**Tracked bomb disposal robot**

**Who and why**
- Police bomb squads need to search, open and move suspect objects in cars, houses and streets while the officer stays far away.
- Each squad orders a single robot with its own radio and tools. We expect 25 a year.

**What it must do**
- Lift 27 kg at full stretch on level ground, ahead or to the side, and 45 kg with the arm drawn in.
- Grip 1.7 m beyond the front of its tracks at car-seat height, and 2.5 m above the ground.
- Hold objects up to 250 mm wide.
- Carry the squads' existing tools, which have an ISO 9409-1-50-4-M6 flange.
- Drive at 2.5 km/h, climb a 30° ramp and pass over stones 100 mm high.
- Show the operator the route, the gripper and all that lies around, day and night.

**Limits**
- Pass an 850 mm clear doorway.
- Weigh no more than 420 kg, for the van's tail lift.
- Work for 2 hours on a charge, from a 24 V system that the van can charge.
- Stay under control 120 m away while the squad's own jammers block the radio.
- Never drop or lower a load when power fails.
- Work in rain and dust, from -20 to +45 °C.
- Ask nobody to lift more than 25 kg when the batteries are changed in the field.

**Money and making**
- Parts and labour: €60,000 a robot at most.
- The maker is a sheet-metal and machine shop that welds aluminium. There is money for one mould and no other dedicated forming tool. Two fitters build each robot by hand.

The designer's answer:

**A narrow robot with a long arm**

The doorway and the sideways lift pull against each other, so I start there. An 850 mm door, less about 45 mm a side for a driver who steers by camera, leaves some 760 mm. I make the tracks 745 mm over all, with the wheels' middle planes 580 mm apart.

The arm's links are 580 and 590 mm, and the wrist with its telescope and gripper adds 1,132 mm. The load therefore hangs 2.30 m from the shoulder. Turned to the side, 27 kg gives 27 × 2.247 = 60.7 kg m about the turret's axis, and the arm and turret together about 49.7 by my mass estimate. Over 397 kg, that alone would put the centre of mass 278 mm from the middle, 3 mm past the point where the controller stops the arm. So a steel bar lies on a tail of the turret plate. Together they weigh 10 kg, 320 mm behind the turret's axis, and bring the centre of mass to (110.4 − 10 × 0.32) / 407 = 0.263 m, 27 mm inside the wheels' planes. This is also why the shoulder stands 55 mm behind the turret's axis: 95 kg of arm and load moved by 55 mm is worth 13 of those 27 mm.

For running gear I compare a rubber belt on toothed sprockets, with road wheels and idlers, against a track laid over pneumatic wheels. The first needs its own sprockets, rollers and tensioner. The second uses bought 16 x 5.50-8 wheels, three a side, and their air tensions the track: its loop is 38 mm shorter than the way round the free tyres. All six wheels are driven, so the robot still moves if it sheds a track. The only mould we can afford goes to the track, pressed in rubber round a steel cord ply. Both sides use the same one.

A turn on the spot settles the drive. With 407 kg on dry asphalt and a friction of 0.85, each track must pull 0.85 × 3,993 N × 0.984 m / 4 / 0.58 m = 1,440 N. At a radius of 0.205 m that is 295 N m. Each side has a 135 N m brushless gearmotor and a chain of 13 to 30 teeth, which give 311 N m; I rate it at 300. Two further chains drive the end axles. Six wheel motors would do without chains, but the price forbids them.

**Three joints that must not let go**

At full stretch the payload alone loads shoulder, elbow and wrist with 610, 456 and 300 N m. With the arm's estimated weight the sums are 1,185, 733 and 401. A linear actuator at the shoulder would need 7.9 kN on a 150 mm lever, and no lever lasts through a swing of 180°. Strain wave gears are lighter, but three of this size would eat too much of the €60,000. I choose single-start worms on bought bronze wheels, each with a braked gearmotor:

- Shoulder: 76 N m × 52 × 0.35 efficiency = 1,380 N m, rated 1,350.
- Elbow: 72 × 36 × 0.35 = 907 N m, rated 850.
- Wrist: 42 × 40 × 0.35 = 588 N m, rated 550.

The lead angle is about 5°, close to the friction angle of greased bronze on steel, so the spring brakes back the worms up.

One scheme serves three sizes: a case milled from 6061, a turned lid, a 42CrMo4 output shaft in two taper bearings, and an angle sensor at its end. The shaft drives one side of the next link. The other side turns on a hard anodised trunnion, 90 mm in diameter, in an acetal bush. Four screws hold each bush, because acetal shrinks away from its press fit in the cold.

The upper arm is two 12 mm plates joined by a folded box and a cross tube. The left plate takes the whole shoulder torque. Through its dowel holes it is 156 mm deep and 11 mm thick, which leaves a section modulus of about 36,000 mm³: 33 MPa at 1,185 N m. Two 12 mm dowels on a 100 mm circle carry the peak of 2,000 N m at 20 kN each, without counting the screws' friction.

The turret runs on a bought crossed roller ring. Its 65 N m motor and 74:17 gears give 283 N m, rated 250. On a 10° slope the stretched arm, less its counterweight, asks for (110.4 − 3.2) × 9.81 × sin 10° = 183 N m.

The telescope is one square tube in another, on greased acetal pads, pushed by a 1,500 N self-locking cylinder. Wrist roll has 40 N m, and 27 kg held 150 mm off its axis takes 39.7; the friction of bearing and seal must be worked out against the 48 N m peak. The roll shaft ends in the squads' ISO flange. In the gripper one worm turns two wheels; 67.5 N m a jaw on 150 mm links gives 450 N at each finger. The grip motor has a spring brake, so that the load doesn't hang on the worm's friction alone. The brake makes the gripper 30 mm longer, which adds some 15, 13 and 11 N m at shoulder, elbow and wrist; the sums above contain them. Parallel links keep the fingers parallel, and a vee in each takes pipes and handles.

**Control when the radio is jammed**

A fibre needs no radio, and if the robot pays it out, none is dragged over the ground. The spool holds 150 m of 3 mm cable. A boom 610 mm long leads it out behind the tracks. A slip clutch set to 1 N m lets a snag pull fibre off at 14 to 24 N. The level wind follows a sensor that counts the spool's own turns, so a slipping clutch does not spoil the layers.

Four cables pass through the turret ring's bore and twist there. Wrist roll and camera pan turn endlessly over slip rings. The telescope's cable has three coils that give it the stroke.

**Power, hull and making**

Two 12 V, 65 Ah lead blocks hold 1,560 Wh. Lithium would be lighter, but it costs more, and the mass at the rear balances the arm. One block weighs 20.5 kg; a single 24 V block would break the lifting limit. Reel, sensor, fibre and stop button unplug at the deck housing, the cover comes off with the reel on it, the power plugs pull off by hand, the clamp is unscrewed, and each block lifts out by its handles.

At 25 a year, almost everything is cut by laser, folded, welded, turned or milled. The hull is 5052: 10 mm sides, a 6 mm belly and a 15 mm turret deck. Bearing and gear seats are cut after welding, so distortion does not reach them. The fibre's spool and the gripper's gear housing are printed in nylon, which needs no tool. Motors, bearings, worm wheels, chains, cameras and amplifiers are bought.

The fitters weld and machine the links, then ream the dowel seats of gear cases, shafts and cross tube through their own plates. Axles, chains and drives go into the open hull, then batteries, wheels and tracks. Deck, reel, turret, counterweight and arm follow, and the camera bracket comes last. Its left side unscrews, so the arm's electronics can be reached.

**Against the brief**

- 27 kg at full stretch on level ground: the joints carry it, by calculation. Ahead, tipping isn't shown: the centre of mass has to be set against the front axles, 492 mm from the middle. To the side, it is to be tested. There the centre of mass comes to about 263 mm, with the counterweight, and the controller stops at 275, so a lean on the tyres or an error in my masses could still use up the difference. This is the design's weakest point. Before release the parts must be weighed and the lean calculated; beyond 275 mm the steel bar must grow. A turn on the spot takes some 295 N m, or 295 × 425 / 407 = 308 with 45 kg in the gripper, against a rating of 300. The 450 N m peak covers it, but for how long must be worked out, and tested on dry asphalt. The controller weighs the load, reads the slope and stops any move that would take the centre of mass beyond 275 mm, so a cross-fall shortens the sideways reach.
- 45 kg: not yet shown. I reckon with the telescope in and the forearm folded to 60° off level. A level wrist then needs some 522 N m against a rating of 550; a 38 N m motor would give 38 × 40 × 0.35 = 532, with next to nothing over. A level forearm would add 436 N m at the elbow, so folded it leaves 522 + 436 × cos 60° = 740 of the 850 there. The upper arm adds at most 554, which makes 1,294 of the shoulder's 1,350. That leaves only 4% there and 5% at the wrist on estimated masses: the arm must be weighed and, if the sums then fail, get stronger motors. Held by friction alone, the load needs 45 × 9.81 / 900 = 0.49 at the pads, to be tested. The wrist's worm wheel bears no more than 606 MPa on its flanks at the rated torque, of 660 allowed.
- Reach: met, 1.99 m beyond the tracks at 640 mm height and 2.9 m up.
- Grip: met, 300 mm.
- Tool flange: met, four M6 on a 50 mm circle round a 31.5 mm recess.
- Speed: met, about 3.0 km/h.
- Ramp: the drives give 2,900 N against 1,864 N; the tracks' grip is to be tested.
- Stones: met, 130 mm under the hull.
- View: missed. There are drive and arm cameras, lamps and an endlessly panning zoom camera, but a raised arm hides part of its view. A fixed camera and a lamp on the turret's right must cover what the arm hides, and the camera hub needs a third port for them. Their place and angle of view have to be worked out, and so has a new place for the hub, which can't grow between the arm amplifier and the pan's slip ring. The lamps' range is to be tested.
- Doorway: met, about 760 mm over tracks and camera, with turret and camera facing straight ahead.
- Mass: not yet shown. The estimate of 380 kg leaves under a tenth; to be weighed before release.
- 24 V supply with a charge socket: met, two 12 V blocks in series and a 20 A socket.
- Two hours: to be tested. Three quarters of the charge allows an average of 585 W. Lead gives less in the cold, so a job's energy must be reckoned for -20 °C too.
- Control at 120 m: met, with 150 m of fibre.
- Load held without power: to be tested. Worms, brakes and a self-locking cylinder are there to hold it, and the gripper's worm too has a spring brake behind it.
- Rain, dust and temperature: to be tested.
- Lifting: met, 20.5 kg.
- €60,000: not costed; parts and hours have yet to be added up.

Some smaller weaknesses remain. Dowelled pieces are matched sets, so a spare shaft or case is reamed in place. The worm caps' spigots have no lead-in chamfer. Four screws clamp the nylon spool without sleeves; nylon creeps, so sleeves must be added. Many covers are located only by their screws, which suits fitters but would not suit assembly robots.

The camera and lamp on the turret's right, the hub's third port and the spool's sleeves are not yet in the model below, and must be added before its release.

design.py (build123d, millimetres) builds the pieces and their assembly, and ends with product, the parts list, where each made piece names the folder of its shop programs. Its other words: bodies: what moves as one, the first standing still; joins: how the copies of a body hold; joints: a tree, each at 0 in the pose drawn; stops: copies that meet at the end of a range; loops: pins that close a linkage; couples: gears, screws, belts and cables; cables: drawn only; order: each copy with the way it comes from, and how far; show: about six seconds of the product at work; yearly: how many are made in a year; spec: the ratings, loads, sizes and flows of such a product; drives: what moves each axis; tools: tool points with their payload; tolerances: datums, sizes and fits that matter, by piece. Part 1 of 6:

FILE: design.py
"""Six-wheeled, tracked bomb disposal robot. x is to its right, y forward, z up; the origin lies under the centre axle."""
import functools
import math
from types import SimpleNamespace as Sizes

from build123d import *

# ---- Pose
TURRET_TURN, ARM_LIFT, ELBOW_BEND, WRIST_BEND, EXTENDED = 10, 38, -17, -22, 95

# ---- Running gear
TYRE_R, TYRE_W, RIM_R, RIM_W, WHEEL_X = 203, 140, 101.6, 108, 290  # 16 x 5.50-8 on a 4.25 inch rim
TREAD_W, SHOULDER_R, SHOULDER_W = 102, 178, 128
TRACK_W, BELT_T, CLEAT_H, CLEATS, LUG_H, LUG_X = 165, 13, 18, 46, 22, 68
TYRE_SQUEEZE = 6  # the loop is 38 shorter than the way round the free tyres: at 1.4 bar their air tensions it, and takes up their tolerance and wear
CORD_W, CORD_T, CORD_DEPTH = 150, 2, 8  # a ply of steel cords keeps the belt at its length
BELT_R = TYRE_R - TYRE_SQUEEZE
AXLE_Z = BELT_R + BELT_T + CLEAT_H
CHAIN_PITCH, ROLLER_D, CHAIN_INSIDE, PLATE_H = 15.875, 10.16, 9.65, 14.7  # ISO 606 10B-1
SIDE_TEETH, SIDE_LINKS, BULL_TEETH, MOTOR_TEETH, MOTOR_LINKS = 20, 82, 30, 13, 48
SPROCKET_L, MOTOR_SPROCKET_L, SPROCKET_T = 30, 42, 9.1
BULL_HEX = 30  # a track's whole torque enters its centre axle by a hexagon, whose flats bear 115 MPa at the peak
HEX_PLAY = 0.15  # a milled hexagon is so much under its bought hub across the flats, and retaining compound fills the gap
WHEELBASE = (SIDE_LINKS - SIDE_TEETH) / 2 * CHAIN_PITCH
TAPERS = {30204: (20, 47, 15.25, 14, 12), 30205: (25, 52, 16.25, 15, 13), 30207: (35, 72, 18.25, 17, 15), 30210: (50, 90, 21.75, 20, 17), 32005: (25, 47, 15, 15, 11.5),
          32006: (30, 55, 17, 17, 13), 32007: (35, 62, 18, 18, 14), 32008: (40, 68, 19, 19, 14.5)}  # ISO 355: bore, outside, and the widths of the whole, the cone and the cup
AXLE_D, AXLE_BEARING, AXLE_SEAL = 35, TAPERS[30207], (48, 62, 8)  # with a DIN 3760 AS seal
CONE_STEP, CONE_ABUTMENT, CONE_RING_T = AXLE_BEARING[2] - AXLE_BEARING[3], 44, 3  # what bears on a cone's small face clears its cage
AXLE_RECESS, AXLE_SEAT_END, AXLE_BARREL_D, AXLE_BOLT_R = 3, 63.5, 88, 55  # from the hull's outer face
AXLE_SPIGOT = AXLE_RECESS - 0.3  # a housing bears by its flange alone, and only the inner cup meets the recess's floor
HUB_FACE, HUB_END, HUB_KEY, WHEEL_BOLT_R = 102, 110, (40, 88), 50  # four M12 on a 100 circle
MOTOR_PLATE_X, POST_L, POST_SPREAD = 78, 92, (66, 52)
BLOCK_Y, BLOCK_D, BLOCK_L, BLOCK_TRAVEL, STUD_D, SLOT_COVER_T = 250, 60, 60, 75, 36, 3  # chain tensioners: their travel takes up 23 mm, 1.8% of a chain

# ---- Hull
HULL_X, WALL, BELLY_T = 190, 10, 6
INSIDE_X = HULL_X - WALL
REAR, FRONT, FLOOR, SIDE_TOP, STEP_Y, BAR_Y = -700, 620, 130, 477, 250, -311
DECK_X, DECK_T, TURRET_DECK_Z, TURRET_DECK_T = HULL_X + 3, 6, 450, 15
GASKET_T, GASKET_FREE, SPACER_D = 2, 3, 8  # closed-cell EPDM foam, squeezed by a third down to spacers
DECK_Z = SIDE_TOP + GASKET_T + DECK_T
COVER_SCREW_Y, DECK_SCREW_Y, EDGE_X = (-680, -565, -450, -335), (-285, -160, -35, 95, 225), HULL_X - WALL / 2
BATTERY, BATTERY_X, BATTERY_Y, TRAY_Z, TRAY_T = (166, 350, 170), 89.6, -507, 292, 3  # 12 V 65 Ah blocks
BATTERY_PAD, BATTERY_STRIP, FOAM_GAP = (26, 330, 6), (60, 18, 6), 4  # clamp and tray squeeze their foam by about a third
BATTERY_POST_L = BATTERY[2] + FOAM_GAP
TRAY_SCREW_Y, TRAY_SCREW_Z, TIE_Y = (-130, 0, 130), 28, (-100, 100)
TERMINAL, TERMINAL_WELL, PIN_D, PIN_H = (35, 150, 125), (130, 50), 8, 14  # the terminals stand upright under the battery cover, and their plugs pull off by hand
PLUG_D, PLUG_H, PLUG_REACH, PLUG_LEAD_Z = 22, 28, 30, 17
BAR_H, SEAM_BAR_H = 40, 20  # the battery leads pass under the shallow bar with room to lift their plugs
HOUSING_Y, HOUSING_L, HOUSING_X, HOUSING_H, HOUSING_T = -175, 266, 150, 140, 3
FRONT_LAMP_X, FRONT_LAMP_Z = 60, 380
STOP_BOX_AT = (125, -480)
HANDLE_AT, HANDLE_L, HANDLE_H, HANDLE_D = (168, -560), 120, 36, 10
TOW_EYE_D, TOW_EYE_R = 24, 28  # in the hull's four lower corners, for towing, lashing and slings
COVER_VENT, FRONT_VENT_X, FRONT_VENT_Z, HOUSING_VENT = (125, -610, 0), 60, 300, (50, 112, 0)  # for the batteries' gas: 11 cm2 in low down, and as much out at the two highest places
MOUNT_H, PANEL_T, PANEL_Y, SHELF_Y = 15, 4, -50, -155

# ---- Reel and boom
REEL_Y, REEL_H, REEL_RIGHT, REEL_LEFT, REEL_T = -612, 160, 0, -168, 4
SPOOL_D, SPOOL_W, BOOM_D, BOOM_L, BOOM_DROOP, BOOM_AT = 160, 122, 20, 610, 10, (-10, 66)
CORE_D, WOUND_D, SPOOL_T = 80, 148, 5  # 150 m of 3 mm fibre in even layers; the bare core pays out at the top speed
CLUTCH_D, CLUTCH_H, CLUTCH_BOLT_R, SPOOL_GAP = 56, 14, 32, 0.5  # the spool's slip clutch
WIND_AT, WIND_W, WIND_FROM, WIND_EYE_Z, WIND_SCREW = (-68, 66), 24, 44.5, 84, 10  # the level wind, from the spool's axis
SPOOL_MAGNETS, SPOOL_MAGNET_R, SPOOL_SENSOR_GAP = 8, 68, 2  # the level wind follows the spool's own turns, behind the clutch
SPOOL_SENSOR_RISE, SPOOL_SENSOR_D, SPOOL_SENSOR_H, SPOOL_SENSOR_SPAN = 13, 12, 14, 26

# ---- Turret
TURRET_Y, SHOULDER_Z = 460, 640
SLEW_AHEAD = 55  # the turret's axis lies ahead of the shoulder's, which keeps the arm's weight inboard when it works to the side
COUNTERWEIGHT, COUNTERWEIGHT_AT, COUNTERWEIGHT_SEAT = (120, 184, 50), (60, -267, 0), 27  # with the plate's tail under it 10 kg, 320 behind the turret's axis; the arm passes over it when it is laid back
RING_BORE, RING_D, RING_H, RING_INNER_R, RING_OUTER_R = 160, 295, 35, 92, 135  # bolted crossed roller ring, sealed on both sides
TURRET_MODULE, TURRET_TEETH, PINION_TEETH = 3, 74, 17
PINION_R = TURRET_MODULE * (TURRET_TEETH + PINION_TEETH) / 2
PINION_SHELF_Z, GEAR_H, SPACER_T, PLATE_T, STOP_R, STOP_H = 382, 45, 14, 20, 166, 30
RING_RECESS, RING_SPACER_D = 2, 216  # deck and turret plate are recessed after welding: that makes the ring's seats flat, and centres it
RING_Z = TURRET_DECK_Z - RING_RECESS
PLATE_Z = RING_Z + RING_H + SPACER_T - RING_RECESS + PLATE_T
CHEEK_X, CHEEK_T, CASE_PLATE_T = 98, 10, 15
FIXTURE_D, CHEEK_FIXTURE, CASE_FIXTURE, PLATE_FIXTURE = 6.6, ((-60, 50), (60, 50)), ((85, 40), (-140, 40), (-198, 180)), ((-300, -250), (-300, 100), (60, -60))  # by these holes the welded turret is held on the mill
BRACKET_LEFT, BRACKET_RIGHT, BRACKET_REAR, BRACKET_TOP, BRACKET_T = -341, -158, -290, 809, 4
HATCH_T, HATCH_RIM, CLINCH_HOLE = 3, 20, 6.4  # the bracket's left side unscrews, and the arm's electronics are fitted and plugged up through it
PAN_AT, TILT_X, TILT_Z, PIVOT_H, PIVOT_WALL = (-296, -150), 45, 120, 38, 4
PAN_STEM_D, PAN_KEY, PAN_HUB_D = 14, (12, -14), 22  # the pan shaft is keyed into its motor's hollow output
PAN_BORE, PAN_WAY, PAN_WAY_L, PAN_GROOVE = 5.1, 13, 32, 4  # the head's wires rise through the pan shaft, and follow a groove in its flange to the gland
CAPSULE_D, CAPSULE_L, CAPSULE_FLANGE, CAPSULE_STUB, CAPSULE_BOLT_R = 12.5, 18, (26, 1.5), (5, 5), 10  # the pan axis's slip ring stands in that output from below
CAPSULE_PLATE, CAPSULE_GAP = (70, 52, 6), 1  # its plate on the motor's back, and its gap to the shaft's end
HEAD_LEAD_D, HEAD_GLAND_X, HEAD_GLAND_M, HEAD_GLAND_PITCH = 7, 18, 12, 1.5  # EN 60423 M12 x 1.5, between camera and tilt case

# ---- Arm
ARM_X, ARM_T, ARM_R, ELBOW_AT, BOX_FROM, BOX_TO = 122, 12, 78, (577, -57), 290, 662
LOAD_SENSOR, LOAD_SENSOR_AT, LOAD_SENSOR_SPAN = (80, 26, 17), (400, -88), 60  # it reads the upper arm's bending, whether the motors run or stand
CROSS_TUBE_AT, CROSS_TUBE_D, CROSS_BOLT_R = 135, 100, 39
FOREARM_L, FOREARM_R, FOREARM_W, WRIST_CASE_TILT = 590, 62, 100, 14
TRUNNION_D, BUSH_D, TRUNNION_BOLT_R = 90, 100, 53  # hard anodised journals run dry in acetal bushes
BUSH_FLANGE_D, BUSH_FLANGE_T, BUSH_BOLT_R, BUSH_TAP = 122, 5, 56, 6.5  # four screws hold each bush, for the cold undoes its press
KNOB_D, KNOB_Z, KNOB_FLAT = 32, 24, 14  # a ball knob on the shoulder's right trunnion
SPOT = 1  # the seats of gear cases and flanges are faced so deep after welding, in line with the trunnions' bores
YOKE_L, OUTER_TUBE, INNER_TUBE, TUBE_WALL, OUTER_L, INNER_L, STROKE = 140, 100, 80, 4, 280, 285, 150
PAD, CYLINDER_AT, ARM_LAMP_AT = (76, 30, 5.9), (88, -22), (26, 84)  # the pads are milled to suit each pair of tubes, and greased
PAD_WEAR = 1.5  # the heads of the rear pads' screws lie so far under the sliding face
GUSSET_T, GUSSET_L = 6, 90
ROLL_D, ROLL_BOLT_R, ROLL_SEAT, ROLL_FACE, TOOL_BOLT_R = 104, 46, (41.8, 72), 98, 25
ROLL_FOOT_D, ROLL_FOOT_T, ROLL_FOOT_BOLT_R = 124, 13, 56  # the screws' heads lie 11 from the inner tube, beyond its 4 mm fillet weld
SLIP_RING_Z, SLIP_RING_L, ROLL_GLAND_Z, ROLL_GLAND_X, ROLL_LEAD = 3, 22, 30, 49.5, -30  # the motor's lead runs in a corner of the tube, and past the slip ring in a groove
ROLL_LEAD_HOLE, TWIN_PITCH = 9, 6  # every lead into the slip ring's room has a seal of its own

# ---- Worm gear cases; z is the output's axis, from the wheel's middle
LARGE = Sizes(name="Shoulder", module=4, teeth=52, worm_d=42, thread=40, face=32, hub=24, hex=43, radius=123, block=95, side=43, bolt=35, screw=6, stub=19, motor_d=80,
              front=TAPERS[30210], rear=TAPERS[32008], ends=TAPERS[30205], seal=(60, 80, 8), lid=55, out=71, back=57, flange=130, out_r=50, out_screw=12, foot_r=58, foot_screw=10, window=82)
MEDIUM = Sizes(name="Elbow", module=4, teeth=36, worm_d=42, thread=34, face=30, hub=16, hex=34, radius=93, block=76, side=35, bolt=28, screw=5, stub=19, motor_d=70,
               front=TAPERS[32008], rear=TAPERS[32006], ends=TAPERS[30205], seal=(48, 62, 8), lid=44, out=58, back=46, flange=96, out_r=37, out_screw=10, foot_r=42, foot_screw=8, window=62)
SMALL = Sizes(name="Wrist", module=3, teeth=40, worm_d=36, thread=26, face=24, hub=14, hex=30, radius=79, block=66, side=32, bolt=25.5, screw=5, stub=16, motor_d=62,
              front=TAPERS[32007], rear=TAPERS[32005], ends=TAPERS[30204], seal=(42, 55, 8), lid=44, out=58, back=46, flange=78, out_r=31, out_screw=8, foot_r=35, foot_screw=8, window=46)
JAW = Sizes(module=2, teeth=33, worm_d=24, thread=20, face=16)
for size in (LARGE, MEDIUM, SMALL, JAW):
    size.helix = math.degrees(math.asin(size.module / size.worm_d))  # about 5 degrees: the worm holds its load
    size.lead = math.pi * size.module / math.cos(math.radians(size.helix))
    size.pitch_r = size.lead * size.teeth / 2 / math.pi
    size.centres = size.pitch_r + size.worm_d / 2
SPIGOT, SENSOR_SCREW_X, SENSOR_NOSE, MILL_R, FOOT_DOWEL_AT = 9, 17, 7.5, 11, 22.5
SHIM_T, SHIM_BORES = 0.5, {47: 37, 52: 42, 55: 45, 62: 50, 68: 55, 90: 70}  # packs of DIN 988 rings behind the cups, made up to suit, set the bearings' play and centre each wheel on its worm
DOWEL_OVER, SEAT_UNDER = 0.01, 0.02  # an m6 dowel stays in the seat that a dowel reamer leaves, and slides in the H7 hole of the plate
MAGNET_GAP, HOLDER_D, HOLDER_L = 1, 18, 9  # brass keeps each sensor's magnet 6 away from the shaft's steel
FOREARM_RIGHT = ARM_X + 2 * SPOT - MEDIUM.back - MEDIUM.out
CASE_X = SPOT - ARM_X - ARM_T - LARGE.out
CASE_PLATE_X = CASE_X - LARGE.back + SPOT - CASE_PLATE_T

# ---- Gripper, from the tool flange
GRIP_W, GRIP_H, GRIP_BASE_T, BULKHEAD, JAW_Y = 70, 50, 12, (164, 198), 240
LINK_L, LINK_W, LINK_T, IDLE, FINGER_L, JAW_PAD_T = 150, 22, 6, (38, -22), 105, 6
FLANGE_T, JAW_END_PLAY = 0.95, 0.5  # beside the bushes' flanges, the links have this play between the plates, and the fingers between the links
LINK_Z = (GRIP_H - JAW_END_PLAY) / 2 - FLANGE_T - LINK_T
FINGER_H = 2 * (LINK_Z - FLANGE_T) - JAW_END_PLAY
JAW_WORM_CHAMFER = 5  # it reaches under the root, so the thread runs out without a feather edge
JAW_SHUT, JAW_WIDE, JAW_DRAWN = -10, 56, 720 / JAW.teeth
FINGER_FACE = JAW_PAD_T - JAW.centres - LINK_L * math.sin(math.radians(JAW_SHUT))
VEE_Y, VEE_HALF, VEE_SLOPE, JAW_PAD_L = 42, 31, 30, 28  # a vee in each finger takes pipes and handles, and its front flank hooks behind them
RETAINER_T, JAW_CASE_H, JAW_CASE_T, JAW_FLANGE_W, JAW_FLANGE_T = 6, 34, 2, 29, 3
GRIP_SPIGOT, TOOL_RECESS, TOOL_SEAL, GRIP_GLAND_Z = 4, 6, (26, 2.5), 3  # an O-ring under the spigot and a gland over it shut the roll shaft's bore

# ---- Edges
EDGE_BREAK = 0.3  # the chamfer on cut edges that a hand meets; pieces under 300 long are tumbled instead. Neither is drawn

# ---- Fasteners
PITCH = {3: 0.5, 4: 0.7, 5: 0.8, 6: 1, 8: 1.25, 10: 1.5, 12: 1.75, 20: 1.5, 30: 1.5, 32: 1.5}
CLEAR = {3: 3.4, 4: 4.5, 5: 5.5, 6: 6.6, 8: 9, 10: 11, 12: 13.5, 20: 20.5, 32: 32.5}
UP, DOWN, RIGHT, LEFT, AHEAD, BACK = (0, 0, 1), (0, 0, -1), (1, 0, 0), (-1, 0, 0), (0, 1, 0), (0, -1, 0)
ON_FLOOR, HANGING = (Align.CENTER, Align.CENTER, Align.MIN), (Align.CENTER, Align.CENTER, Align.MAX)


# ======== Sketches and features that many pieces share
def polar(r, angle):
    return r * math.cos(math.radians(angle)), r * math.sin(math.radians(angle))


def circle_of(r, count, z=0, start=0, centre=(0, 0)):
    return [(centre[0] + x, centre[1] + y, z) for x, y in (polar(r, start + 360 * k / count) for k in range(count))]


def grid(xs, ys, zs=(0,)):
    return [(x, y, z) for x in xs for y in ys for z in zs]


def both(v):
    return -v, v


def at_z(points, z):
    return [(p[0], p[1], z) for p in points]


def frame(origin, z_dir, x_dir=None):
    return Plane(origin=origin, x_dir=x_dir, z_dir=z_dir).location


def upright(x, y=0, z=0):
    """For a plate that stands along the robot: its x is forward, its y up, its thickness runs to the right."""
    return frame((x, y, z), RIGHT, AHEAD)


def outline(*corners, bevel=False):
    """A face through (x, y) corners; a third number rounds the corner, or bevels it."""
    ends = []
    for k, corner in enumerate(corners):
        p, size = Vector(corner[:2]), corner[2] if len(corner) > 2 else 0
        a, b = ((Vector(corners[j % len(corners)][:2]) - p).normalized() for j in (k - 1, k + 1))
        half = math.radians(a.get_angle(b)) / 2
        back = size if bevel else size / math.tan(half)
        middle = p + (a + b).normalized() * (size / math.sin(half) - size) if size else p
        ends.append((p + a * back, middle, p + b * back, size))
    edges = []
    for (start, middle, end, size), following in zip(ends, ends[1:] + ends[:1]):
        if size:
            edges.append(Edge.make_line(start, end) if bevel else Edge.make_three_point_arc(start, middle, end))
        if (following[0] - end).length > 1e-6:
            edges.append(Edge.make_line(end, following[0]))
    face = Face(Wire(edges))
    return face if face.normal_at().Z > 0 else -face


def half_section(*corners):
    """Half of a turned piece as (radius, z); a third number is a chamfer."""
    return Plane.XZ * outline(*corners, bevel=True)


def sheet_side(fold, hand):
    """One face of a folded sheet as corners with their radii, from its centre line."""
    path, out = [Vector(p[:2]) for p in fold.path], []
    ways = [(b - a).normalized() for a, b in zip(path, path[1:])]
    for k, p in enumerate(path):
        before, after = ways[max(k - 1, 0)], ways[min(k, len(ways) - 1)]
        mitre = (before + after).rotate(Axis.Z, 90) / (1 + before.dot(after))
        inner = fold.path[k][2] if len(fold.path[k]) > 2 else fold.r
        radius = 0 if k in (0, len(ways)) else inner + fold.t * (before.cross(after).Z * hand < 0)
        q = p + mitre * (hand * fold.t / 2)
        out.append((q.X, q.Y, radius))
    return out


def sheet_section(fold):
    """The section of a folded sheet, in its plane."""
    return fold.plane * outline(*sheet_side(fold, 1), *sheet_side(fold, -1)[::-1])


def holes(points, d, depth, way=DOWN):
    """Plain holes from their mouths; at a screw's own diameter they are tapped through."""
    with Locations(*[frame(p, -Vector(way)) for p in points]):
        Cylinder(d / 2, depth, align=HANGING, mode=Mode.SUBTRACT)


def taps(points, m, depth, way=DOWN):
    """Blind tapped holes, drilled two pitches deeper."""
    holes(points, m, depth, way)
    holes(points, m - PITCH[m], depth + 2 * PITCH[m], way)


def dowel_seats(points, d, depth, way):
    """Blind reamed holes that end in the drill's point."""
    holes(points, d, depth, way)
    with Locations(*[frame(Vector(p) + Vector(way) * depth, way) for p in points]):
        Cone(d / 2, 0.02 * d, 0.288 * d, align=ON_FLOOR, mode=Mode.SUBTRACT)


def countersinks(points, m, depth, way=DOWN, sunk=0):
    """For ISO 10642 heads, flush or sunk under the face."""
    holes(points, CLEAR[m], depth, way)
    with Locations(*[frame(p, -Vector(way)) for p in points]):
        Cone(CLEAR[m] / 2, 1.12 * m + sunk, 1.12 * m + sunk - CLEAR[m] / 2, align=HANGING, mode=Mode.SUBTRACT)


KEYS = {12: (4, 4, 2.5), 14: (5, 5, 3), 16: (5, 5, 3), 19: (6, 6, 3.5), 25: (8, 7, 4), 35: (10, 8, 5)}  # DIN 6885: width, height, depth in the shaft
KEY_PLAY = 0.06  # the hubs' keyways are D10


def key_outline(d, length, z):
    return Plane(origin=(d / 2 - KEYS[d][2], 0, z), x_dir=UP, z_dir=RIGHT) * outline(*[(x * length / 2, y * KEYS[d][0] / 2, KEYS[d][0] / 2) for x, y in ((-1, -1), (1, -1), (1, 1), (-1, 1))])


def key_top(d):
    return d / 2 - KEYS[d][2] + KEYS[d][1] + 0.3


def hub_keyway(d, length=400):
    with Locations((key_top(d) / 2, 0, 0)):
        Box(key_top(d), KEYS[d][0] + KEY_PLAY, length, mode=Mode.SUBTRACT)


def tooth_outline(module, teeth):
    """Involute teeth of 20 degrees with a tenth of a module of backlash; a tooth points along x."""
    r, angle = module * teeth / 2, math.radians(20)
    base, root, tip = r * math.cos(angle), r - 1.25 * module, r + module
    involute = lambda a: math.tan(a) - a
    half = lambda q: math.degrees((math.pi / 2 - 0.1) / teeth + involute(angle) - involute(math.acos(min(base / q, 1))))
    low = max(base, root)
    edges = []
    for k in range(teeth):
        point = lambda q, hand, n=k: Vector(polar(q, 360 * n / teeth + hand * half(q)))
        for hand in (-1, 1):
            edges.append(Edge.make_three_point_arc(*[point(q, hand) for q in (low, (low + tip) / 2, tip)]))
            if low > root:
                edges.append(Edge.make_line(point(root, hand), point(low, hand)))
        edges += [Edge.make_three_point_arc(point(tip, -1), point(tip, 0), point(tip, 1)), Edge.make_line(point(root, 1), point(root, -1, k + 1))]
    return Face(Wire(edges))


def wheel_flank(size, z, hand, height):
    """Where the worm's flank, so high over the pitch line, touches its wheel at the level z, with a twentieth of a module of play."""
    r, slope, twist = size.worm_d / 2, math.tan(math.radians(20)), size.lead / 2 / math.pi
    along = r - height
    reach = math.hypot(along, z)
    flank = hand * (size.lead / 4 + 0.05 * size.module + (r - reach) * slope) + twist * math.atan2(z, along)
    contact = -height / (hand * slope * along / reach + twist * z / reach ** 2)
    return Vector(size.pitch_r + height, contact, z).rotate(Axis.Z, math.degrees((flank - contact) / size.pitch_r))


def wheel_gap(size, z):
    """The gap between two teeth at the level z, from its root to beyond the rim."""
    root = size.worm_d / 2 - math.sqrt((size.worm_d / 2 + 1.25 * size.module) ** 2 - z ** 2)
    flanks = []
    for hand in (-1, 1):
        heights = [root + (1.6 * size.module - root) * k / 40 for k in range(41)]
        points = [p for p in (wheel_flank(size, z, hand, h) for h in heights) if math.hypot(p.X, p.Y) < size.pitch_r + 1.9 * size.module]
        foot = points[0] - (points[1] - points[0]).normalized() * (math.hypot(points[0].X, points[0].Y) - size.pitch_r - root)
        flanks.append([foot, *[points[round((len(points) - 1) * k / 3)] for k in (1, 2, 3)]])
    low, high = flanks
    return Wire([Edge.make_spline(low), Edge.make_line(low[-1], high[-1]), Edge.make_spline(high[::-1]), Edge.make_line(high[0], low[0])])


def throated_rim(size):
    """A right-handed worm wheel about z = 0, with a gap along x. Its throat wraps the worm, so that the teeth bear along lines."""
    half, outside, throat = size.face / 2, size.pitch_r + 1.5 * size.module, size.worm_d / 2 - size.module
    with BuildPart() as piece:
        revolve(half_section((0, -half), (outside, -half, size.module / 4), (outside, half, size.module / 4), (0, half)), axis=Axis.Z)
        Torus(size.centres, throat, mode=Mode.SUBTRACT)
        with PolarLocations(0, size.teeth):
            add(Solid.make_loft([wheel_gap(size, (half + 0.2) * k / 3) for k in range(-3, 4)]), mode=Mode.SUBTRACT)
    return piece.part


def worm_groove(size):
    """Inner radius, outer radius and the widths there, of a right-handed groove of 20 degrees."""
    slope = 2 * math.tan(math.radians(20)) * size.module
    return size.worm_d / 2 - 1.25 * size.module, size.worm_d / 2 + size.module, size.lead / 2 - 1.25 * slope, size.lead / 2 + slope


def cut_worm(size):
    """Cuts the groove through a collar about z = 0, where the thread's crest points along x."""
    root, tip, floor, mouth = worm_groove(size)
    over = mouth + 2 * 0.5 * math.tan(math.radians(20))
    section = half_section((root, -floor / 2), (tip + 0.5, -over / 2), (tip + 0.5, over / 2), (root, floor / 2))
    turn = Solid.sweep(section, Wire([Edge.make_helix(size.lead, size.lead, size.worm_d / 2)]), is_frenet=True)
    count = math.ceil(size.thread / size.lead + 1)
    for k in range(-count, count):
        add(Pos(0, 0, (k + 0.5) * size.lead) * turn, mode=Mode.SUBTRACT)


def tube(bore, d, length, edge=0.5):
    with BuildPart() as piece:
        revolve(half_section((bore / 2, 0), (d / 2, 0, edge), (d / 2, length, edge), (bore / 2, length)), axis=Axis.Z)
    return piece.part


# ======== Standard parts
@functools.cache
def screw(kind, m, length):
    """ISO 4762 cap, ISO 7380 button, ISO 10642 countersunk, ISO 4017 hexagon or ISO 4026 set screw."""
    r, head = m / 2, {3: 5.5, 4: 7, 5: 8.5, 6: 10, 8: 13, 10: 16, 12: 18}[m] / 2
    dome = {3: 5.7, 4: 7.6, 5: 9.5, 6: 10.5, 8: 14, 10: 17.5, 12: 21}[m] / 2
    top, corners = {"Cap": (m, [(r, 0), (head, 0), (head, m, m / 12)]), "Button": (0.55 * m, [(r, 0), (dome, 0), (dome, m / 12), (0.75 * dome, 0.38 * m), (0.45 * dome, 0.55 * m)]),
                    "Countersunk": (0, [(r, -0.62 * m), (1.12 * m, 0)]), "Hexagon": (0, [(r, 0)]), "Set": (0, [(r, 0)])}[kind]
    with BuildPart() as piece:
        revolve(half_section((0, -length), (r, -length, m / 10), *corners, (0, top)), axis=Axis.Z)
        with BuildSketch(Plane.XY.offset(top)):
            RegularPolygon({"Cap": 0.4 * m, "Hexagon": math.floor(head), "Set": 0.25 * m}.get(kind, 0.31 * m), 6, major_radius=False)
        extrude(amount={5: 3.5, 12: 7.5}[m] if kind == "Hexagon" else -0.4 * m, mode=Mode.ADD if kind == "Hexagon" else Mode.SUBTRACT)
    return piece.part


def dowel(d, length):
    with BuildPart() as piece:
        revolve(half_section((0, 0), (d / 2, 0, d / 10), (d / 2, length, d / 10), (0, length)), axis=Axis.Z)
    return piece.part


def pull_dowel(d, length):
    """ISO 8735: a screw in its end draws it out."""
    with BuildPart() as piece:
        add(dowel(d + DOWEL_OVER, length))
        holes([(0, 0, length)], {8: 5, 10: 6, 12: 6, 16: 8}[d], length / 2)
    return piece.part


def key(d, length):
    with BuildPart() as piece:
        extrude(key_outline(d, length, 0), KEYS[d][1], dir=RIGHT)
    return piece.part


CIRCLIPS = {20: (19, 1.2), 25: (23.9, 1.2), 30: (28.6, 1.5), 40: (37.5, 1.75)}  # DIN 471: groove diameter, thickness


def circlip(d):
    """Hangs under z = 0."""
    with BuildPart() as piece:
        with BuildSketch():
            Circle(d / 2 + 3.5)
            Circle(CIRCLIPS[d][0] / 2, mode=Mode.SUBTRACT)
            with Locations((-d / 2, 0)):
                Rectangle(d, 3, mode=Mode.SUBTRACT)
        extrude(amount=-CIRCLIPS[d][1])
    return piece.part


def clip_groove(d, z):
    """The corners of a circlip's groove that ends at z, going up the shaft."""
    r, start = CIRCLIPS[d][0] / 2, z - CIRCLIPS[d][1] - 0.1
    return (d / 2, start), (r, start), (r, z), (d / 2, z)


def taper_ring(bore, d, width, cone, cup, outer):
    """A taper roller bearing's cup, or its cone with the rollers; the cup's back is at z = 0."""
    small, large, face = bore / 2 + 0.29 * (d - bore), d / 2 - 0.09 * (d - bore), width - cone
    rollers = max(1.5, face + 0.5)
    with BuildPart() as piece:
        if outer:
            revolve(half_section((small, 0), (d / 2, 0, 1), (d / 2, cup), (large, cup)), axis=Axis.Z)
        else:
            revolve(half_section((bore / 2, face), (small - 2.5, face), (small - 2.5, rollers), (small - 0.05, rollers), (large - 0.1, cup), (small - 1, width - 2), (small - 1, width), (bore / 2, width, 1)), axis=Axis.Z)
    return piece.part


def shim(d):
    return tube(SHIM_BORES[d], d - 0.2, SHIM_T, 0)


def ball_ring(bore, d, width, outer):
    middle = (bore + d) / 2
    return tube(middle + 0.1, d, width) if outer else tube(bore, middle - 0.1, width)


def seal(bore, d, width):
    with BuildPart() as piece:
        revolve(half_section((bore / 2, 1), (bore / 2 + 1.5, 1), (bore / 2 + 2, width - 2), (d / 2 - 2, width - 2), (d / 2 - 2, 0), (d / 2, 0), (d / 2, width, 0.5), (bore / 2, width)), axis=Axis.Z)
    return piece.part


def flanged_bush(bore, length, flange):
    """The flange lies on z = 0."""
    with BuildPart() as piece:
        revolve(half_section((bore / 2 + 0.03, 1 - length), (bore / 2 + 1, 1 - length, 0.3), (bore / 2 + 1, 0), (flange / 2, 0), (flange / 2, FLANGE_T), (bore / 2 + 0.03, FLANGE_T)), axis=Axis.Z)
    return piece.part


def panel_nut(stem):
    with BuildPart() as piece:
        with BuildSketch():
            RegularPolygon(stem / 2 + 2, 6, major_radius=False)
            Circle(stem / 2, mode=Mode.SUBTRACT)
        extrude(amount=3)
    return piece.part


def make_axle_nut():
    """DIN 981 KM6."""
    with BuildPart() as piece:
        revolve(half_section((15, 0), (22.5, 0, 1), (22.5, 7, 2.5), (15, 7)), axis=Axis.Z)
        with PolarLocations(22.5, 4):
            Box(4, 5, 20, mode=Mode.SUBTRACT)
    return piece.part


def panel_unit(*corners, bore=0, stem=20):
    """A unit on a stem of 1.5 pitch, with a hexagon that lies on z = 0."""
    r = stem / 2
    with BuildPart() as piece:
        revolve(half_section((bore / 2, -12), (r, -12, 0.8), (r, 0), *corners, (bore / 2, corners[-1][1])), axis=Axis.Z)
        with BuildSketch():
            RegularPolygon(r + 2, 6, major_radius=False)
            Circle(r - 1, mode=Mode.SUBTRACT)
        extrude(amount=5)
    return piece.part


def make_cable_gland():
    return panel_unit((10, 9), (12, 9), (12, 20), (9, 25), bore=13.2)


def make_twin_gland():
    with BuildPart() as piece:
        add(panel_unit((10, 9), (12, 9), (12, 20), (9, 25)))
        holes(grid(both(TWIN_PITCH / 2), (0,), (25,)), 4, 37)
    return piece.part


def make_small_gland():
    with BuildPart() as piece:
        revolve(half_section((0, -6), (4, -6, 0.6), (4, 5), (5.5, 5), (5.5, 12), (4, 15), (0, 15)), axis=Axis.Z)
        with BuildSketch():
            RegularPolygon(5.5, 6, major_radius=False)
        extrude(amount=3)
        Hole(2)
    return piece.part


def make_head_gland():
    r = HEAD_GLAND_M / 2
    with BuildPart() as piece:
        revolve(half_section((0, -6), (r, -6, 0.7), (r, 5.5), (6.7, 5.5), (6.7, 15), (4.5, 19), (0, 19)), axis=Axis.Z)
        with BuildSketch():
            RegularPolygon(r + 1, 6, major_radius=False)
        extrude(amount=4.5)
        Hole(HEAD_LEAD_D / 2)
        holes([(0, 0, 0)], HEAD_LEAD_D + 0.8, 6)
    return piece.part


def make_harness_gland():
    return panel_unit((16, 9), (18, 9), (18, 22), (14, 28), bore=21, stem=32)


def make_vent():
    """Air passes six slots under its cap."""
    with BuildPart() as piece:
        add(panel_unit((16, 18), bore=27, stem=32))
        with Locations((0, 0, 12.5)), PolarLocations(15, 6):
            Box(8, 11, 9, mode=Mode.SUBTRACT)
        revolve(half_section((0, 18), (22, 18), (22, 8), (24, 8), (24, 21, 2.5), (0, 21)), axis=Axis.Z)
    return piece.part


def make_eyelet():
    """Its flange lies on z = 0."""
    with BuildPart() as piece:
        revolve(Plane.XZ * outline((3, -5, 1.5), (GROMMET_D / 2 - 0.05, -5), (GROMMET_D / 2 - 0.05, 0), (7.5, 0), (7.5, 3, 0.8), (3, 3, 3.4)), axis=Axis.Z)
    return piece.part


GROMMET_D, LARGE_GROMMET_D = 10.5, 40


def grommet(d, bore, length):
    """Its flange lies on z = 0."""
    with BuildPart() as piece:
        revolve(half_section((bore / 2, -length), (d / 2, -length, 0.6), (d / 2, 0), (d / 2 + 2, 0), (d / 2 + 2, 1.5, 0.6), (bore / 2, 1.5)), axis=Axis.Z)
    return piece.part


def make_grommet():
    return grommet(GROMMET_D, 7, 6)


def make_large_grommet():
    return grommet(LARGE_GROMMET_D, 32, WALL)


def make_antenna():
    return panel_unit((10, 14), (6, 22), (4, 110, 2))


def make_fixed_camera():
    return panel_unit((10, 5), (20, 5, 2), (20, 52, 1), (16, 52), (15, 46))


def make_lamp():
    return panel_unit((10, 5), (16, 5), (21, 16), (21, 40, 1), (18, 40), (17, 37))


def make_intercom():
    return panel_unit((10, 5), (26, 5, 1), (26, 24, 2), (21, 24), (21, 22))


def make_charge_socket():
    """With its cap on."""
    return panel_unit((10, 5), (13, 5), (13, 18, 1.5))


SOCKET_H, DECK_PLUG_L = 16, 40


def make_deck_socket():
    return panel_unit((10, 5), (8, 5), (8, SOCKET_H))


def make_deck_plug():
    """Locked on its socket by a bayonet ring."""
    with BuildPart() as piece:
        revolve(half_section((0, SOCKET_H), (8, SOCKET_H), (8, 6), (11.5, 6, 0.8), (11.5, 20, 0.8), (8.5, 20), (8.5, 30), (5.5, DECK_PLUG_L), (0, DECK_PLUG_L)), axis=Axis.Z)
    return piece.part


def make_rotary_joint():
    return panel_unit((10, 22, 1), (4, 22), (4, 32))


def make_isolator():
    """Its knob is low, so that the battery under it lifts straight out."""
    with BuildPart() as piece:
        add(panel_unit((27, 0), (27, 7, 2)))
        with Locations((0, 0, 7)):
            Box(14, 48, 14, align=ON_FLOOR)
        with Locations((0, 0, -12)):
            Cylinder(8, 22, align=HANGING)
    return piece.part


def ears(size):
    return grid(both(size[0] / 2 + 6), (0,), (3,))


def sockets(size):
    """Column by column, and the way they face; a fourth and a fifth size give the numbers of columns and rows, and a sixth that way."""
    length, width, height, columns, rows, way = *size, *(2, 2, UP)[len(size) - 3:]
    xs = [-length / 2] if way == LEFT else [(length - 22) * (k / (columns - 1) - 0.5) for k in range(columns)]
    ys = [-width / 2] if way == BACK else [(width - 4) * ((k + 0.5) / rows - 0.5) for k in range(rows)]
    return grid(xs, ys, (height if way == UP else height - 12,)), Vector(way)


def sealed_unit(size, fins=0):
    """A potted unit with two ears for M4 screws."""
    (length, width, height), (mouths, way) = size[:3], sockets(size)
    with BuildPart() as piece:
        Box(length, width, height, align=ON_FLOOR)
        chamfer(piece.edges().filter_by(Axis.X).group_by(Axis.Z)[-1], 2)
        Box(length + 24, 20, 3, align=ON_FLOOR)
        holes(ears(size), CLEAR[4], 3)
        holes(mouths, 13, 4, -way)
        if fins:
            with Locations((0, 0, height)), GridLocations(length / 2 / fins, 0, fins, 1):
                Box(length / 4 / fins, width, 8, mode=Mode.SUBTRACT)
    return piece.part


UNITS = {"Drive amplifier": (130, 100, 45, 2, 5), "Joint amplifier": (100, 56, 28), "Arm amplifier": (150, 90, 28, 8, 1, BACK), "Contactor": (60, 50, 65), "Fuse block": (130, 56, 38, 7, 2),
         "Radio": (90, 50, 32), "Video unit": (90, 44, 28, 3, 2), "Camera hub": (70, 50, 28, 1, 3, LEFT), "Converter": (70, 40, 24), "Tilt sensor": (44, 34, 18), "Head lamp": (50, 44, 26)}


def make_head_lamp():
    length, width, height = UNITS["Head lamp"]
    with BuildPart() as piece:
        Box(length, width, height, align=ON_FLOOR)
        fillet(piece.edges().filter_by(Axis.X).group_by(Axis.Z)[-1], 8)
        Box(length + 24, 20, 3, align=ON_FLOOR)
        holes(ears(UNITS["Head lamp"]), CLEAR[4], 3)
        holes(grid((length / 2,), both(10), (14,)), 16, 2, LEFT)
    return piece.part


def make_rubber_mount():
    with BuildPart() as piece:
        revolve(half_section((0, -6), (2.5, -6), (2.5, 0), (10, 0), (10, 2), (8.5, MOUNT_H / 2), (10, MOUNT_H - 2), (10, MOUNT_H), (0, MOUNT_H)), axis=Axis.Z)
        holes([(0, 0, MOUNT_H)], 5, 8)
    return piece.part


def hexagon_spacer(flats, length, m, stud, socket):
    with BuildPart() as piece:
        with BuildSketch():
            RegularPolygon(flats / 2, 6, major_radius=False)
        extrude(amount=length)
        Cylinder(m / 2, stud, align=HANGING)
        holes([(0, 0, length)], m, socket)
    return piece.part


def make_standoff():
    return hexagon_spacer(5.5, 15, 3, 6, 8)


GEARMOTORS = {"Drive": Sizes(d=136, length=250, pilot=80, bolt_r=50, screw=10, shaft=25, out=60, key=50), "Turret": Sizes(d=80, length=190, pilot=50, bolt_r=32.5, screw=6, shaft=19, out=46, key=22),
              "Roll": Sizes(d=62, length=190, pilot=40, bolt_r=26, screw=5, shaft=14, out=38, key=22), "Grip": Sizes(d=42, length=144, pilot=20, bolt_r=14, screw=4, shaft=12, out=23, key=14)}


def motor_holes(motor, z=0):
    return circle_of(motor.bolt_r, 4, z, 45)


def motor_can(d, length):
    """Gearbox, motor, brake and encoder in a row, under z = 0."""
    r = d / 2
    return (0, -length), (r - 5, -length, 2), (r - 5, -0.9 * length), (r, -0.9 * length, 1), (r, -0.76 * length), (r - 2, -0.76 * length), (r - 2, -0.38 * length), (r, -0.38 * length, 1)


def gearmotor(motor):
    with BuildPart() as piece:
        revolve(half_section(*motor_can(motor.d, motor.length), (motor.d / 2, 0, 1), (motor.pilot / 2 - 0.01, 0), (motor.pilot / 2 - 0.01, 3, 0.5), (0, 3)), axis=Axis.Z)  # the pilot is h7
        holes([(0, 0, 3)], motor.shaft + 0.1, 28)
        holes([(0, 0, -19.9)], motor.shaft + 4.1, 5.1)
        holes(motor_holes(motor), motor.screw, 2.5 * motor.screw)
    return piece.part


def gearmotor_shaft(motor):
    with BuildPart() as piece:
        revolve(half_section((0, -24.95), (motor.shaft / 2 + 2, -24.95), (motor.shaft / 2 + 2, -19.95), (motor.shaft / 2, -19.95), (motor.shaft / 2, motor.out, 0.6), (0, motor.out)), axis=Axis.Z)
        if motor.shaft in KEYS:
            extrude(key_outline(motor.shaft, motor.key, motor.out - 2 - motor.key / 2), KEYS[motor.shaft][1], dir=RIGHT)
        else:
            with Locations((motor.shaft - 1, 0, motor.out)):
                Box(motor.shaft, motor.shaft, 14, align=HANGING, mode=Mode.SUBTRACT)
    return piece.part


SMALL_MOTOR_X, SMALL_MOTOR_T, SMALL_MOTOR_HOLES = -11, 33, grid((-35, 13), both(15))


def make_small_motor():
    """Worm gearmotor 58 x 40."""
    with BuildPart() as piece:
        with Locations((SMALL_MOTOR_X, 0, 0)):
            Box(58, 40, SMALL_MOTOR_T, align=HANGING)
        fillet(piece.edges().filter_by(Axis.Z), 3)
        with Locations(frame((-40, 0, -16.5), LEFT)):
            Cylinder(15.75, 60, align=ON_FLOOR)
        Cylinder(6.5, 1, align=ON_FLOOR)
        holes([(0, 0, 1)], 8.1, 26)
        holes([(0, 0, -19.9)], 12.1, 5.1)
        holes(SMALL_MOTOR_HOLES, 4, 8)
    return piece.part


def make_small_motor_shaft():
    return gearmotor_shaft(Sizes(shaft=8, out=15))


def make_pan_motor():
    """The same gearmotor with a hollow output, tapped on both faces."""
    with BuildPart() as piece:
        add(make_small_motor())
        Hole(PAN_HUB_D / 2 + 0.05)
        holes([(0, 0, -19.9)], PAN_HUB_D + 4.1, 5.1)
        holes(at_z(SMALL_MOTOR_HOLES, -SMALL_MOTOR_T), 4, 8, UP)
    return piece.part


def make_pan_motor_output():
    bore, r = PAN_STEM_D / 2 + 0.01, PAN_HUB_D / 2  # H7
    with BuildPart() as piece:
        revolve(half_section((bore, 1 - SMALL_MOTOR_T, 0.5), (r, 1 - SMALL_MOTOR_T), (r, -24.95), (r + 2, -24.95), (r + 2, -19.95), (r, -19.95), (r, 1, 0.5), (bore, 1, 0.5)), axis=Axis.Z)
        hub_keyway(PAN_STEM_D)
    return piece.part


# ======== Running gear; z points out of the hull's side
def pitch_radius(teeth):
    return CHAIN_PITCH / 2 / math.sin(math.pi / teeth)

def chain_centres(n1, n2, links):
    """Distance between two sprockets, and the slant of the chain's runs."""
    centres = links * CHAIN_PITCH / 4
    for _ in range(20):
        slant = math.asin((pitch_radius(n1) - pitch_radius(n2)) / centres)
        centres = (links - n1 * (0.5 + slant / math.pi) - n2 * (0.5 - slant / math.pi)) * CHAIN_PITCH / 2 / math.cos(slant)
    return centres, math.degrees(slant)


MOTOR_CENTRES, MOTOR_SLANT = chain_centres(BULL_TEETH, MOTOR_TEETH, MOTOR_LINKS)
MOTOR_RISE = 3 * 360 / BULL_TEETH + MOTOR_SLANT
MOTOR_Y, MOTOR_UP = polar(MOTOR_CENTRES, MOTOR_RISE)
POSTS = grid(both(POST_SPREAD[0]), both(POST_SPREAD[1]))
BLOCK_Z = AXLE_Z + pitch_radius(SIDE_TEETH) + PLATE_H / 2 + 0.1 + BLOCK_D / 2


def chain(n1, n2, links):
    centres, slant = chain_centres(n1, n2, links)
    run, wrap = centres * math.cos(math.radians(slant)) / CHAIN_PITCH, n2 * (0.5 - slant / 180)
    first, second = (lambda a: Vector(polar(pitch_radius(n1), a))), (lambda a: Vector(polar(pitch_radius(n2), a)) + Vector(centres, 0))
    pins = [first(90 - slant) + Vector(polar(s * CHAIN_PITCH, -slant)) if s < run else second(90 - slant - (s - run) * 360 / n2) if s < run + wrap
            else second(slant - 90) - Vector(polar((s - run - wrap) * CHAIN_PITCH, slant)) if s < 2 * run + wrap else first(slant - 90 - (s - 2 * run - wrap) * 360 / n1) for s in range(links)]
    edge = lambda hand: [tuple(p + (pins[(k + 1) % links] - pins[k - 1]).normalized().rotate(Axis.Z, 90) * hand * PLATE_H / 2)[:2] for k, p in enumerate(pins)]
    with BuildPart() as piece:
        for hand in (-1, 1):
            with BuildSketch(Plane.XY.offset(hand * CHAIN_INSIDE / 2)):
                add(outline(*edge(1)))
                add(outline(*edge(-1)), mode=Mode.SUBTRACT)
            extrude(amount=3.4, dir=(0, 0, hand))
        with Locations(*pins):
            Cylinder(ROLLER_D / 2, CHAIN_INSIDE + 9.9)
    return piece.part


def sprocket(teeth, bore, hub_d, length=SPROCKET_L):
    """Teeth about z = 0 with a gap along x, the hub above."""
    r = pitch_radius(teeth)
    with BuildPart() as piece:
        Cylinder(r + 3.4, SPROCKET_T)
        with BuildSketch():
            with PolarLocations(0, teeth):
                add(outline((r - 10.4, 0, 5.2), (r + 3.6, -8.08), (r + 3.6, 8.08)))
        extrude(amount=SPROCKET_T, both=True, mode=Mode.SUBTRACT)
        Cylinder(hub_d / 2, length - SPROCKET_T / 2, align=ON_FLOOR)
        if teeth == BULL_TEETH:
            with BuildSketch():
                RegularPolygon(bore / 2, 6, major_radius=False)
            extrude(amount=length, both=True, mode=Mode.SUBTRACT)
        else:
            Hole(bore / 2)
            hub_keyway(bore)
        if teeth == MOTOR_TEETH:
            holes([(0, hub_d / 2, 16)], 6, hub_d / 2, BACK)
    return piece.part


def make_tyre():
    """At its free size."""
    bead = RIM_W / 2
    half = [(RIM_R, bead), (RIM_R + 11, bead), (RIM_R + 14, bead + 8, 4), (150, TYRE_W / 2 + 2.5, 60), (SHOULDER_R, SHOULDER_W / 2, 20), (TYRE_R, TREAD_W / 2, 12)]
    with BuildPart() as piece:
        revolve(Plane.XZ * outline(*half, *[(c[0], -c[1], *c[2:]) for c in half[::-1]]), axis=Axis.Z)
        with Locations(*grid((0,), (0,), both(TREAD_W / 2 + 8))), PolarLocations(TYRE_R - 4, 24):
            Box(28, 12, 30, mode=Mode.SUBTRACT)
    return piece.part


def make_rim():
    disc, bead = HUB_FACE + HULL_X - WHEEL_X, RIM_W / 2
    lip = [(RIM_R, bead), (RIM_R + 10, bead), (RIM_R + 11, bead + 3), (RIM_R - 3, bead + 3)]
    with BuildPart() as piece:
        revolve(half_section((30.1, disc), (68, disc), (80, disc + 14), (RIM_R - 3, disc + 14), *[(r, -z) for r, z in lip[::-1]], *lip,
                             (RIM_R - 3, disc + 18), (78, disc + 18), (66, disc + 4), (30.1, disc + 4)), axis=Axis.Z)
        holes(circle_of(WHEEL_BOLT_R, 4, disc + 4, 45), CLEAR[12], 4)
        with Locations((88, 0, disc + 18)):
            Cylinder(4, 28, align=ON_FLOOR)  # valve
    return piece.part


def track_stations(shift=0):
    """Where the cleats stand on the belt; y points out of it."""
    r = BELT_R + BELT_T
    lap = 2 * WHEELBASE + math.pi * r
    for k in range(CLEATS):
        half, s = divmod((k + shift) * 2 * lap / CLEATS + WHEELBASE, lap)
        turn = max(s - 2 * WHEELBASE, 0) / r
        yield Rot(0, 0, 180 * half) * Pos(min(s, 2 * WHEELBASE) - WHEELBASE, 0) * Rot(0, 0, -math.degrees(turn)) * Pos(0, r)


def track_lugs(hand):
    """Guide lugs straddle the tyres. The inner row stands between the cleats, so that the mould opens"""
    return [place * outline((-8, -BELT_T - LUG_H), (8, -BELT_T - LUG_H), (14, -6), (-14, -6)) for place in track_stations(0.5 * (hand < 0))]


def make_track_cord():
    with BuildPart() as piece:
        with BuildSketch():
            SlotCenterToCenter(2 * WHEELBASE, 2 * (BELT_R + CORD_DEPTH) + CORD_T)
            SlotCenterToCenter(2 * WHEELBASE, 2 * (BELT_R + CORD_DEPTH) - CORD_T, mode=Mode.SUBTRACT)
        extrude(amount=CORD_W / 2, both=True)
    return piece.part


def make_track():
    with BuildPart() as piece:
        with BuildSketch():
            SlotCenterToCenter(2 * WHEELBASE, 2 * (BELT_R + BELT_T))
            SlotCenterToCenter(2 * WHEELBASE, 2 * BELT_R, mode=Mode.SUBTRACT)
            with Locations(*track_stations()):
                add(outline((-19, -4), (19, -4), (13, CLEAT_H), (-13, CLEAT_H)))
        extrude(amount=TRACK_W / 2, both=True)
        for hand in (-1, 1):
            with BuildSketch(Plane.XY.offset(hand * LUG_X)):
                add(track_lugs(hand))
            extrude(amount=TRACK_W / 2 - LUG_X, dir=(0, 0, hand))
        add(make_track_cord(), mode=Mode.SUBTRACT)
        for hand in (-1, 1):  # the mould's pins hold the ply by its edges
            holes([(place * Pos(0, CORD_DEPTH - BELT_T, hand * TRACK_W / 2)).position for place in list(track_stations())[::2]], 5, (TRACK_W - CORD_W) / 2 + 1, (0, 0, -hand))
    return piece.part


def make_axle_housing():
    seat, lip, r = AXLE_BEARING[1] / 2, AXLE_SEAL[1] / 2, AXLE_BARREL_D / 2
    with BuildPart() as piece:
        revolve(half_section((seat, -AXLE_SPIGOT, 0.5), (r - 0.03, -AXLE_SPIGOT, 0.5), (r - 0.03, 0), (65, 0, 0.5), (65, 18, 1), (r, 18), (r, 72, 2), (lip, 72, 0.5), (lip, AXLE_SEAT_END), (seat, AXLE_SEAT_END)), axis=Axis.Z)
        holes(circle_of(AXLE_BOLT_R, 6, 18, 30), 8, 18)
    return piece.part


def make_hub():
    bore, land, nose = AXLE_D / 2 + 0.05, AXLE_SEAL[0] / 2, AXLE_SEAT_END - CONE_STEP
    with BuildPart() as piece:
        revolve(half_section((bore, nose, 0.5), (CONE_ABUTMENT / 2, nose), (CONE_ABUTMENT / 2, nose + 2), (land, nose + 2, 0.6), (land, 76), (32, 76, 1), (32, HUB_FACE - 12), (63, HUB_FACE - 12, 1), (63, HUB_FACE, 1), (30, HUB_FACE), (30, HUB_END, 1), (bore, HUB_END, 0.5)), axis=Axis.Z)
        holes(circle_of(WHEEL_BOLT_R, 4, HUB_FACE, 45), 12, 12)
        hub_keyway(AXLE_D)
    return piece.part


def nut_face(sprockets):
    return CONE_STEP - AXLE_RECESS - CONE_RING_T - sprockets * SPROCKET_L


SIDE_KEY = 2 * SPROCKET_L - 10, nut_face(1)  # length and middle of the key under the side sprockets


def axle(sprockets):
    r, face = AXLE_D / 2, nut_face(sprockets)
    with BuildPart() as piece:
        revolve(half_section((0, face - 10), (15, face - 10, 1), (15, face), (13.9, face), (13.9, face + 3), (r, face + 3, 0.8), (r, HUB_END), (22.5, HUB_END), (22.5, HUB_END + 6, 1.5), (0, HUB_END + 6)), axis=Axis.Z)
        for length, z in (HUB_KEY, SIDE_KEY):
            extrude(key_outline(AXLE_D, length, z), 10, dir=RIGHT, mode=Mode.SUBTRACT)
    return piece.part


def make_centre_axle():
    with BuildPart() as piece:
        add(axle(3))
        with BuildSketch(Plane.XY.offset(nut_face(3))):
            Circle(AXLE_D / 2 + 1)
            RegularPolygon((BULL_HEX - HEX_PLAY) / 2, 6, major_radius=False, mode=Mode.SUBTRACT)
        extrude(amount=SPROCKET_L + 1, mode=Mode.SUBTRACT)  # the flats run on under the next sprocket, so that the nut clamps the whole row
    return piece.part


def make_end_axle():
    return axle(2)


def make_axle_sleeve():
    """Between the cones; it is faced to suit, and so sets their play."""
    return tube(AXLE_D + 0.1, 45, AXLE_SEAT_END + AXLE_RECESS - 2 * AXLE_BEARING[2])


def make_cone_ring():
    """Between the inner cone and the first sprocket."""
    return tube(AXLE_D + 0.4, CONE_ABUTMENT, CONE_RING_T, 0)


def make_slotted_sleeve():
    """In the place of the sprocket that an end axle lacks."""
    with BuildPart() as piece:
        add(tube(AXLE_D + 0.1, 50, SPROCKET_L))
        hub_keyway(AXLE_D)
    return piece.part


def make_motor_plate():
    motor = GEARMOTORS["Drive"]
    with BuildPart() as piece:
        with BuildSketch():
            with Locations(polar(-3, MOTOR_RISE)):
                RectangleRounded(2 * POST_SPREAD[0] + 38, 2 * POST_SPREAD[1] + 38, 12)
            Circle(motor.pilot / 2 + 0.25, mode=Mode.SUBTRACT)
            with Locations(*[Vector(p) - Vector(polar(3, MOTOR_RISE)) for p in POSTS]):
                SlotCenterToCenter(8, CLEAR[10], rotation=MOTOR_RISE, mode=Mode.SUBTRACT)  # to tension the chain
        extrude(amount=WALL)
        countersinks(motor_holes(motor, WALL), motor.screw, WALL)
    return piece.part


def post(d, length, m):
    with BuildPart() as piece:
        revolve(half_section((0, 0), (d / 2, 0, 0.5), (d / 2, length, 0.5), (0, length)), axis=Axis.Z)
        taps([(0, 0, length)], m, 2.2 * m)
        taps([(0, 0, 0)], m, 2.2 * m, UP)
    return piece.part


def make_motor_post():
    return post(20, POST_L, 10)


def make_chain_block():
    """Presses the upper run of a side chain down; it is turned on its stud when it has worn."""
    return tube(STUD_D + 0.2, BLOCK_D, BLOCK_L - 0.3, 1)


def make_block_stud():
    """One screw from outside clamps it anywhere along its slot in the hull."""
    r = STUD_D / 2
    with BuildPart() as piece:
        revolve(half_section((0, 0), (r, 0, 0.5), (r, BLOCK_L), (r + 4, BLOCK_L), (r + 4, BLOCK_L + 4, 1), (0, BLOCK_L + 4)), axis=Axis.Z)
        taps([(0, 0, 0)], 12, 24, UP)
    return piece.part


def make_slot_cover():
    """Moves with the stud, and keeps the slot shut."""
    return flat(2 * BLOCK_TRAVEL + 26, STUD_D + 4, SLOT_COVER_T, [([(0, 0)], CLEAR[12])])


def make_washer():
    return tube(13, 24, 2.5, 0)


# ======== Hull
BELLY = Sizes(plane=Plane.YZ, t=BELLY_T, r=10, path=[(REAR + 7, SIDE_TOP), (REAR + 7, 231), (REAR + 101, FLOOR + 7), (FRONT - 81, FLOOR + 7), (FRONT - 7, 211), (FRONT - 7, TURRET_DECK_Z - TURRET_DECK_T)])
FLOOR_TOP = FLOOR + 7 + BELLY_T / 2
FRONT_VENTS = grid(both(FRONT_VENT_X), (FRONT - 4,), (FRONT_VENT_Z,))
PANEL_MOUNTS = grid(both(65), both(235))
SHELF_MOUNTS = grid(both(120), both(85))
PINION_SHELF_SCREWS = [TURRET_Y - PINION_R + y for y in both(25)]
BUFFERS = [(x, TURRET_Y - 22, 0) for x in both(STOP_R - 1.5)]


def hull_side(hand):
    """x is forward and y up; hand is 1 on the right. The wheel's recesses lie on the outer face."""
    outer, way = (WALL, DOWN) if hand > 0 else (0, UP)
    axles = [(y, AXLE_Z, outer) for y in (-WHEELBASE, 0, WHEELBASE)]
    with BuildPart() as piece:
        with BuildSketch():
            add(outline((REAR, SIDE_TOP), (REAR, FLOOR, TOW_EYE_R), (FRONT, FLOOR, TOW_EYE_R), (FRONT, TURRET_DECK_Z, 4), (STEP_Y, TURRET_DECK_Z), (STEP_Y, SIDE_TOP)))
            with Locations(*[(y, BLOCK_Z - BLOCK_TRAVEL / 2) for y in both(BLOCK_Y)]):
                SlotCenterToCenter(BLOCK_TRAVEL, CLEAR[12], rotation=90, mode=Mode.SUBTRACT)
        extrude(amount=WALL)
        holes(grid((REAR + TOW_EYE_R, FRONT - TOW_EYE_R), (FLOOR + TOW_EYE_R,)), TOW_EYE_D, WALL, UP)
        holes(axles, 62, WALL, way)
        holes(axles, AXLE_BARREL_D, AXLE_RECESS, way)
        holes([p for a in axles for p in circle_of(AXLE_BOLT_R, 6, 0, 0, a)], CLEAR[8], WALL, UP)
        holes([(hand * MOTOR_Y + p[0], AXLE_Z + MOTOR_UP + p[1], 0) for p in POSTS], CLEAR[10], WALL, UP)
        holes([(BATTERY_Y + y, TRAY_Z + TRAY_SCREW_Z, 0) for y in TRAY_SCREW_Y], 6, WALL, UP)
        holes([(y, PINION_SHELF_Z + WALL / 2, 0) for y in PINION_SHELF_SCREWS], CLEAR[6], WALL, UP)
        taps([(y, SIDE_TOP, WALL / 2) for y in COVER_SCREW_Y + DECK_SCREW_Y], 5, 14, BACK)
    return piece.part


def make_right_hull_side():
    return hull_side(1)


def make_left_hull_side():
    return hull_side(-1)


def make_belly():
    with BuildPart() as piece:
        extrude(sheet_section(BELLY), INSIDE_X, both=True)
        holes([(x, PANEL_Y + y, FLOOR_TOP) for x, y, _ in PANEL_MOUNTS], 5, BELLY_T)
        holes(grid((-FRONT_LAMP_X, 0, FRONT_LAMP_X), (FRONT - 4,), (FRONT_LAMP_Z,)), CLEAR[20], BELLY_T, BACK)
        holes(FRONT_VENTS, CLEAR[32], BELLY_T, BACK)
    return piece.part


def hull_bar(height):
    with BuildPart() as piece:
        Box(2 * INSIDE_X, height, WALL, align=ON_FLOOR)
    return piece.part


def make_cross_bar():
    return hull_bar(BAR_H)


def make_seam_bar():
    """Under the seam between battery cover and main deck."""
    return hull_bar(SEAM_BAR_H)


def make_turret_deck():
    with BuildPart() as piece:
        with BuildSketch():
            with Locations((0, (STEP_Y + FRONT - 4) / 2 - TURRET_Y)):
                Rectangle(2 * INSIDE_X, FRONT - 4 - STEP_Y)
            Circle(118, mode=Mode.SUBTRACT)
        extrude(amount=TURRET_DECK_T)
        holes([(0, 0, TURRET_DECK_T)], RING_D + 0.1, RING_RECESS)
        holes(circle_of(RING_OUTER_R, 12, 0, 15), 10, TURRET_DECK_T, UP)
        holes([(x, y - TURRET_Y, 0) for x, y, _ in BUFFERS], 10, TURRET_DECK_T, UP)
    return piece.part


def make_deck_gasket():
    with BuildPart() as piece:
        with BuildSketch():
            with Locations((0, (REAR + STEP_Y) / 2)):
                RectangleRounded(2 * DECK_X, STEP_Y - REAR, 4)
            for start, end in ((REAR + 12, BAR_Y - 8), (BAR_Y + 8, STEP_Y - 12)):
                with Locations((0, (start + end) / 2)):
                    RectangleRounded(2 * INSIDE_X - 8, end - start, 8, mode=Mode.SUBTRACT)
        extrude(amount=GASKET_FREE)
        holes(grid(both(EDGE_X), COVER_SCREW_Y + DECK_SCREW_Y), SPACER_D, GASKET_FREE, UP)
    return piece.part


def make_gasket_spacer():
    return tube(5.3, SPACER_D, GASKET_T, 0)


REEL_FEET = (-70, 95)
REEL_SCREWS = [(x, REEL_Y + y, 0) for x in (REEL_RIGHT - 22, REEL_LEFT + 22) for y in REEL_FEET]
STOP_BOX_SCREWS = [(STOP_BOX_AT[0], STOP_BOX_AT[1] + y, 0) for y in both(42)]
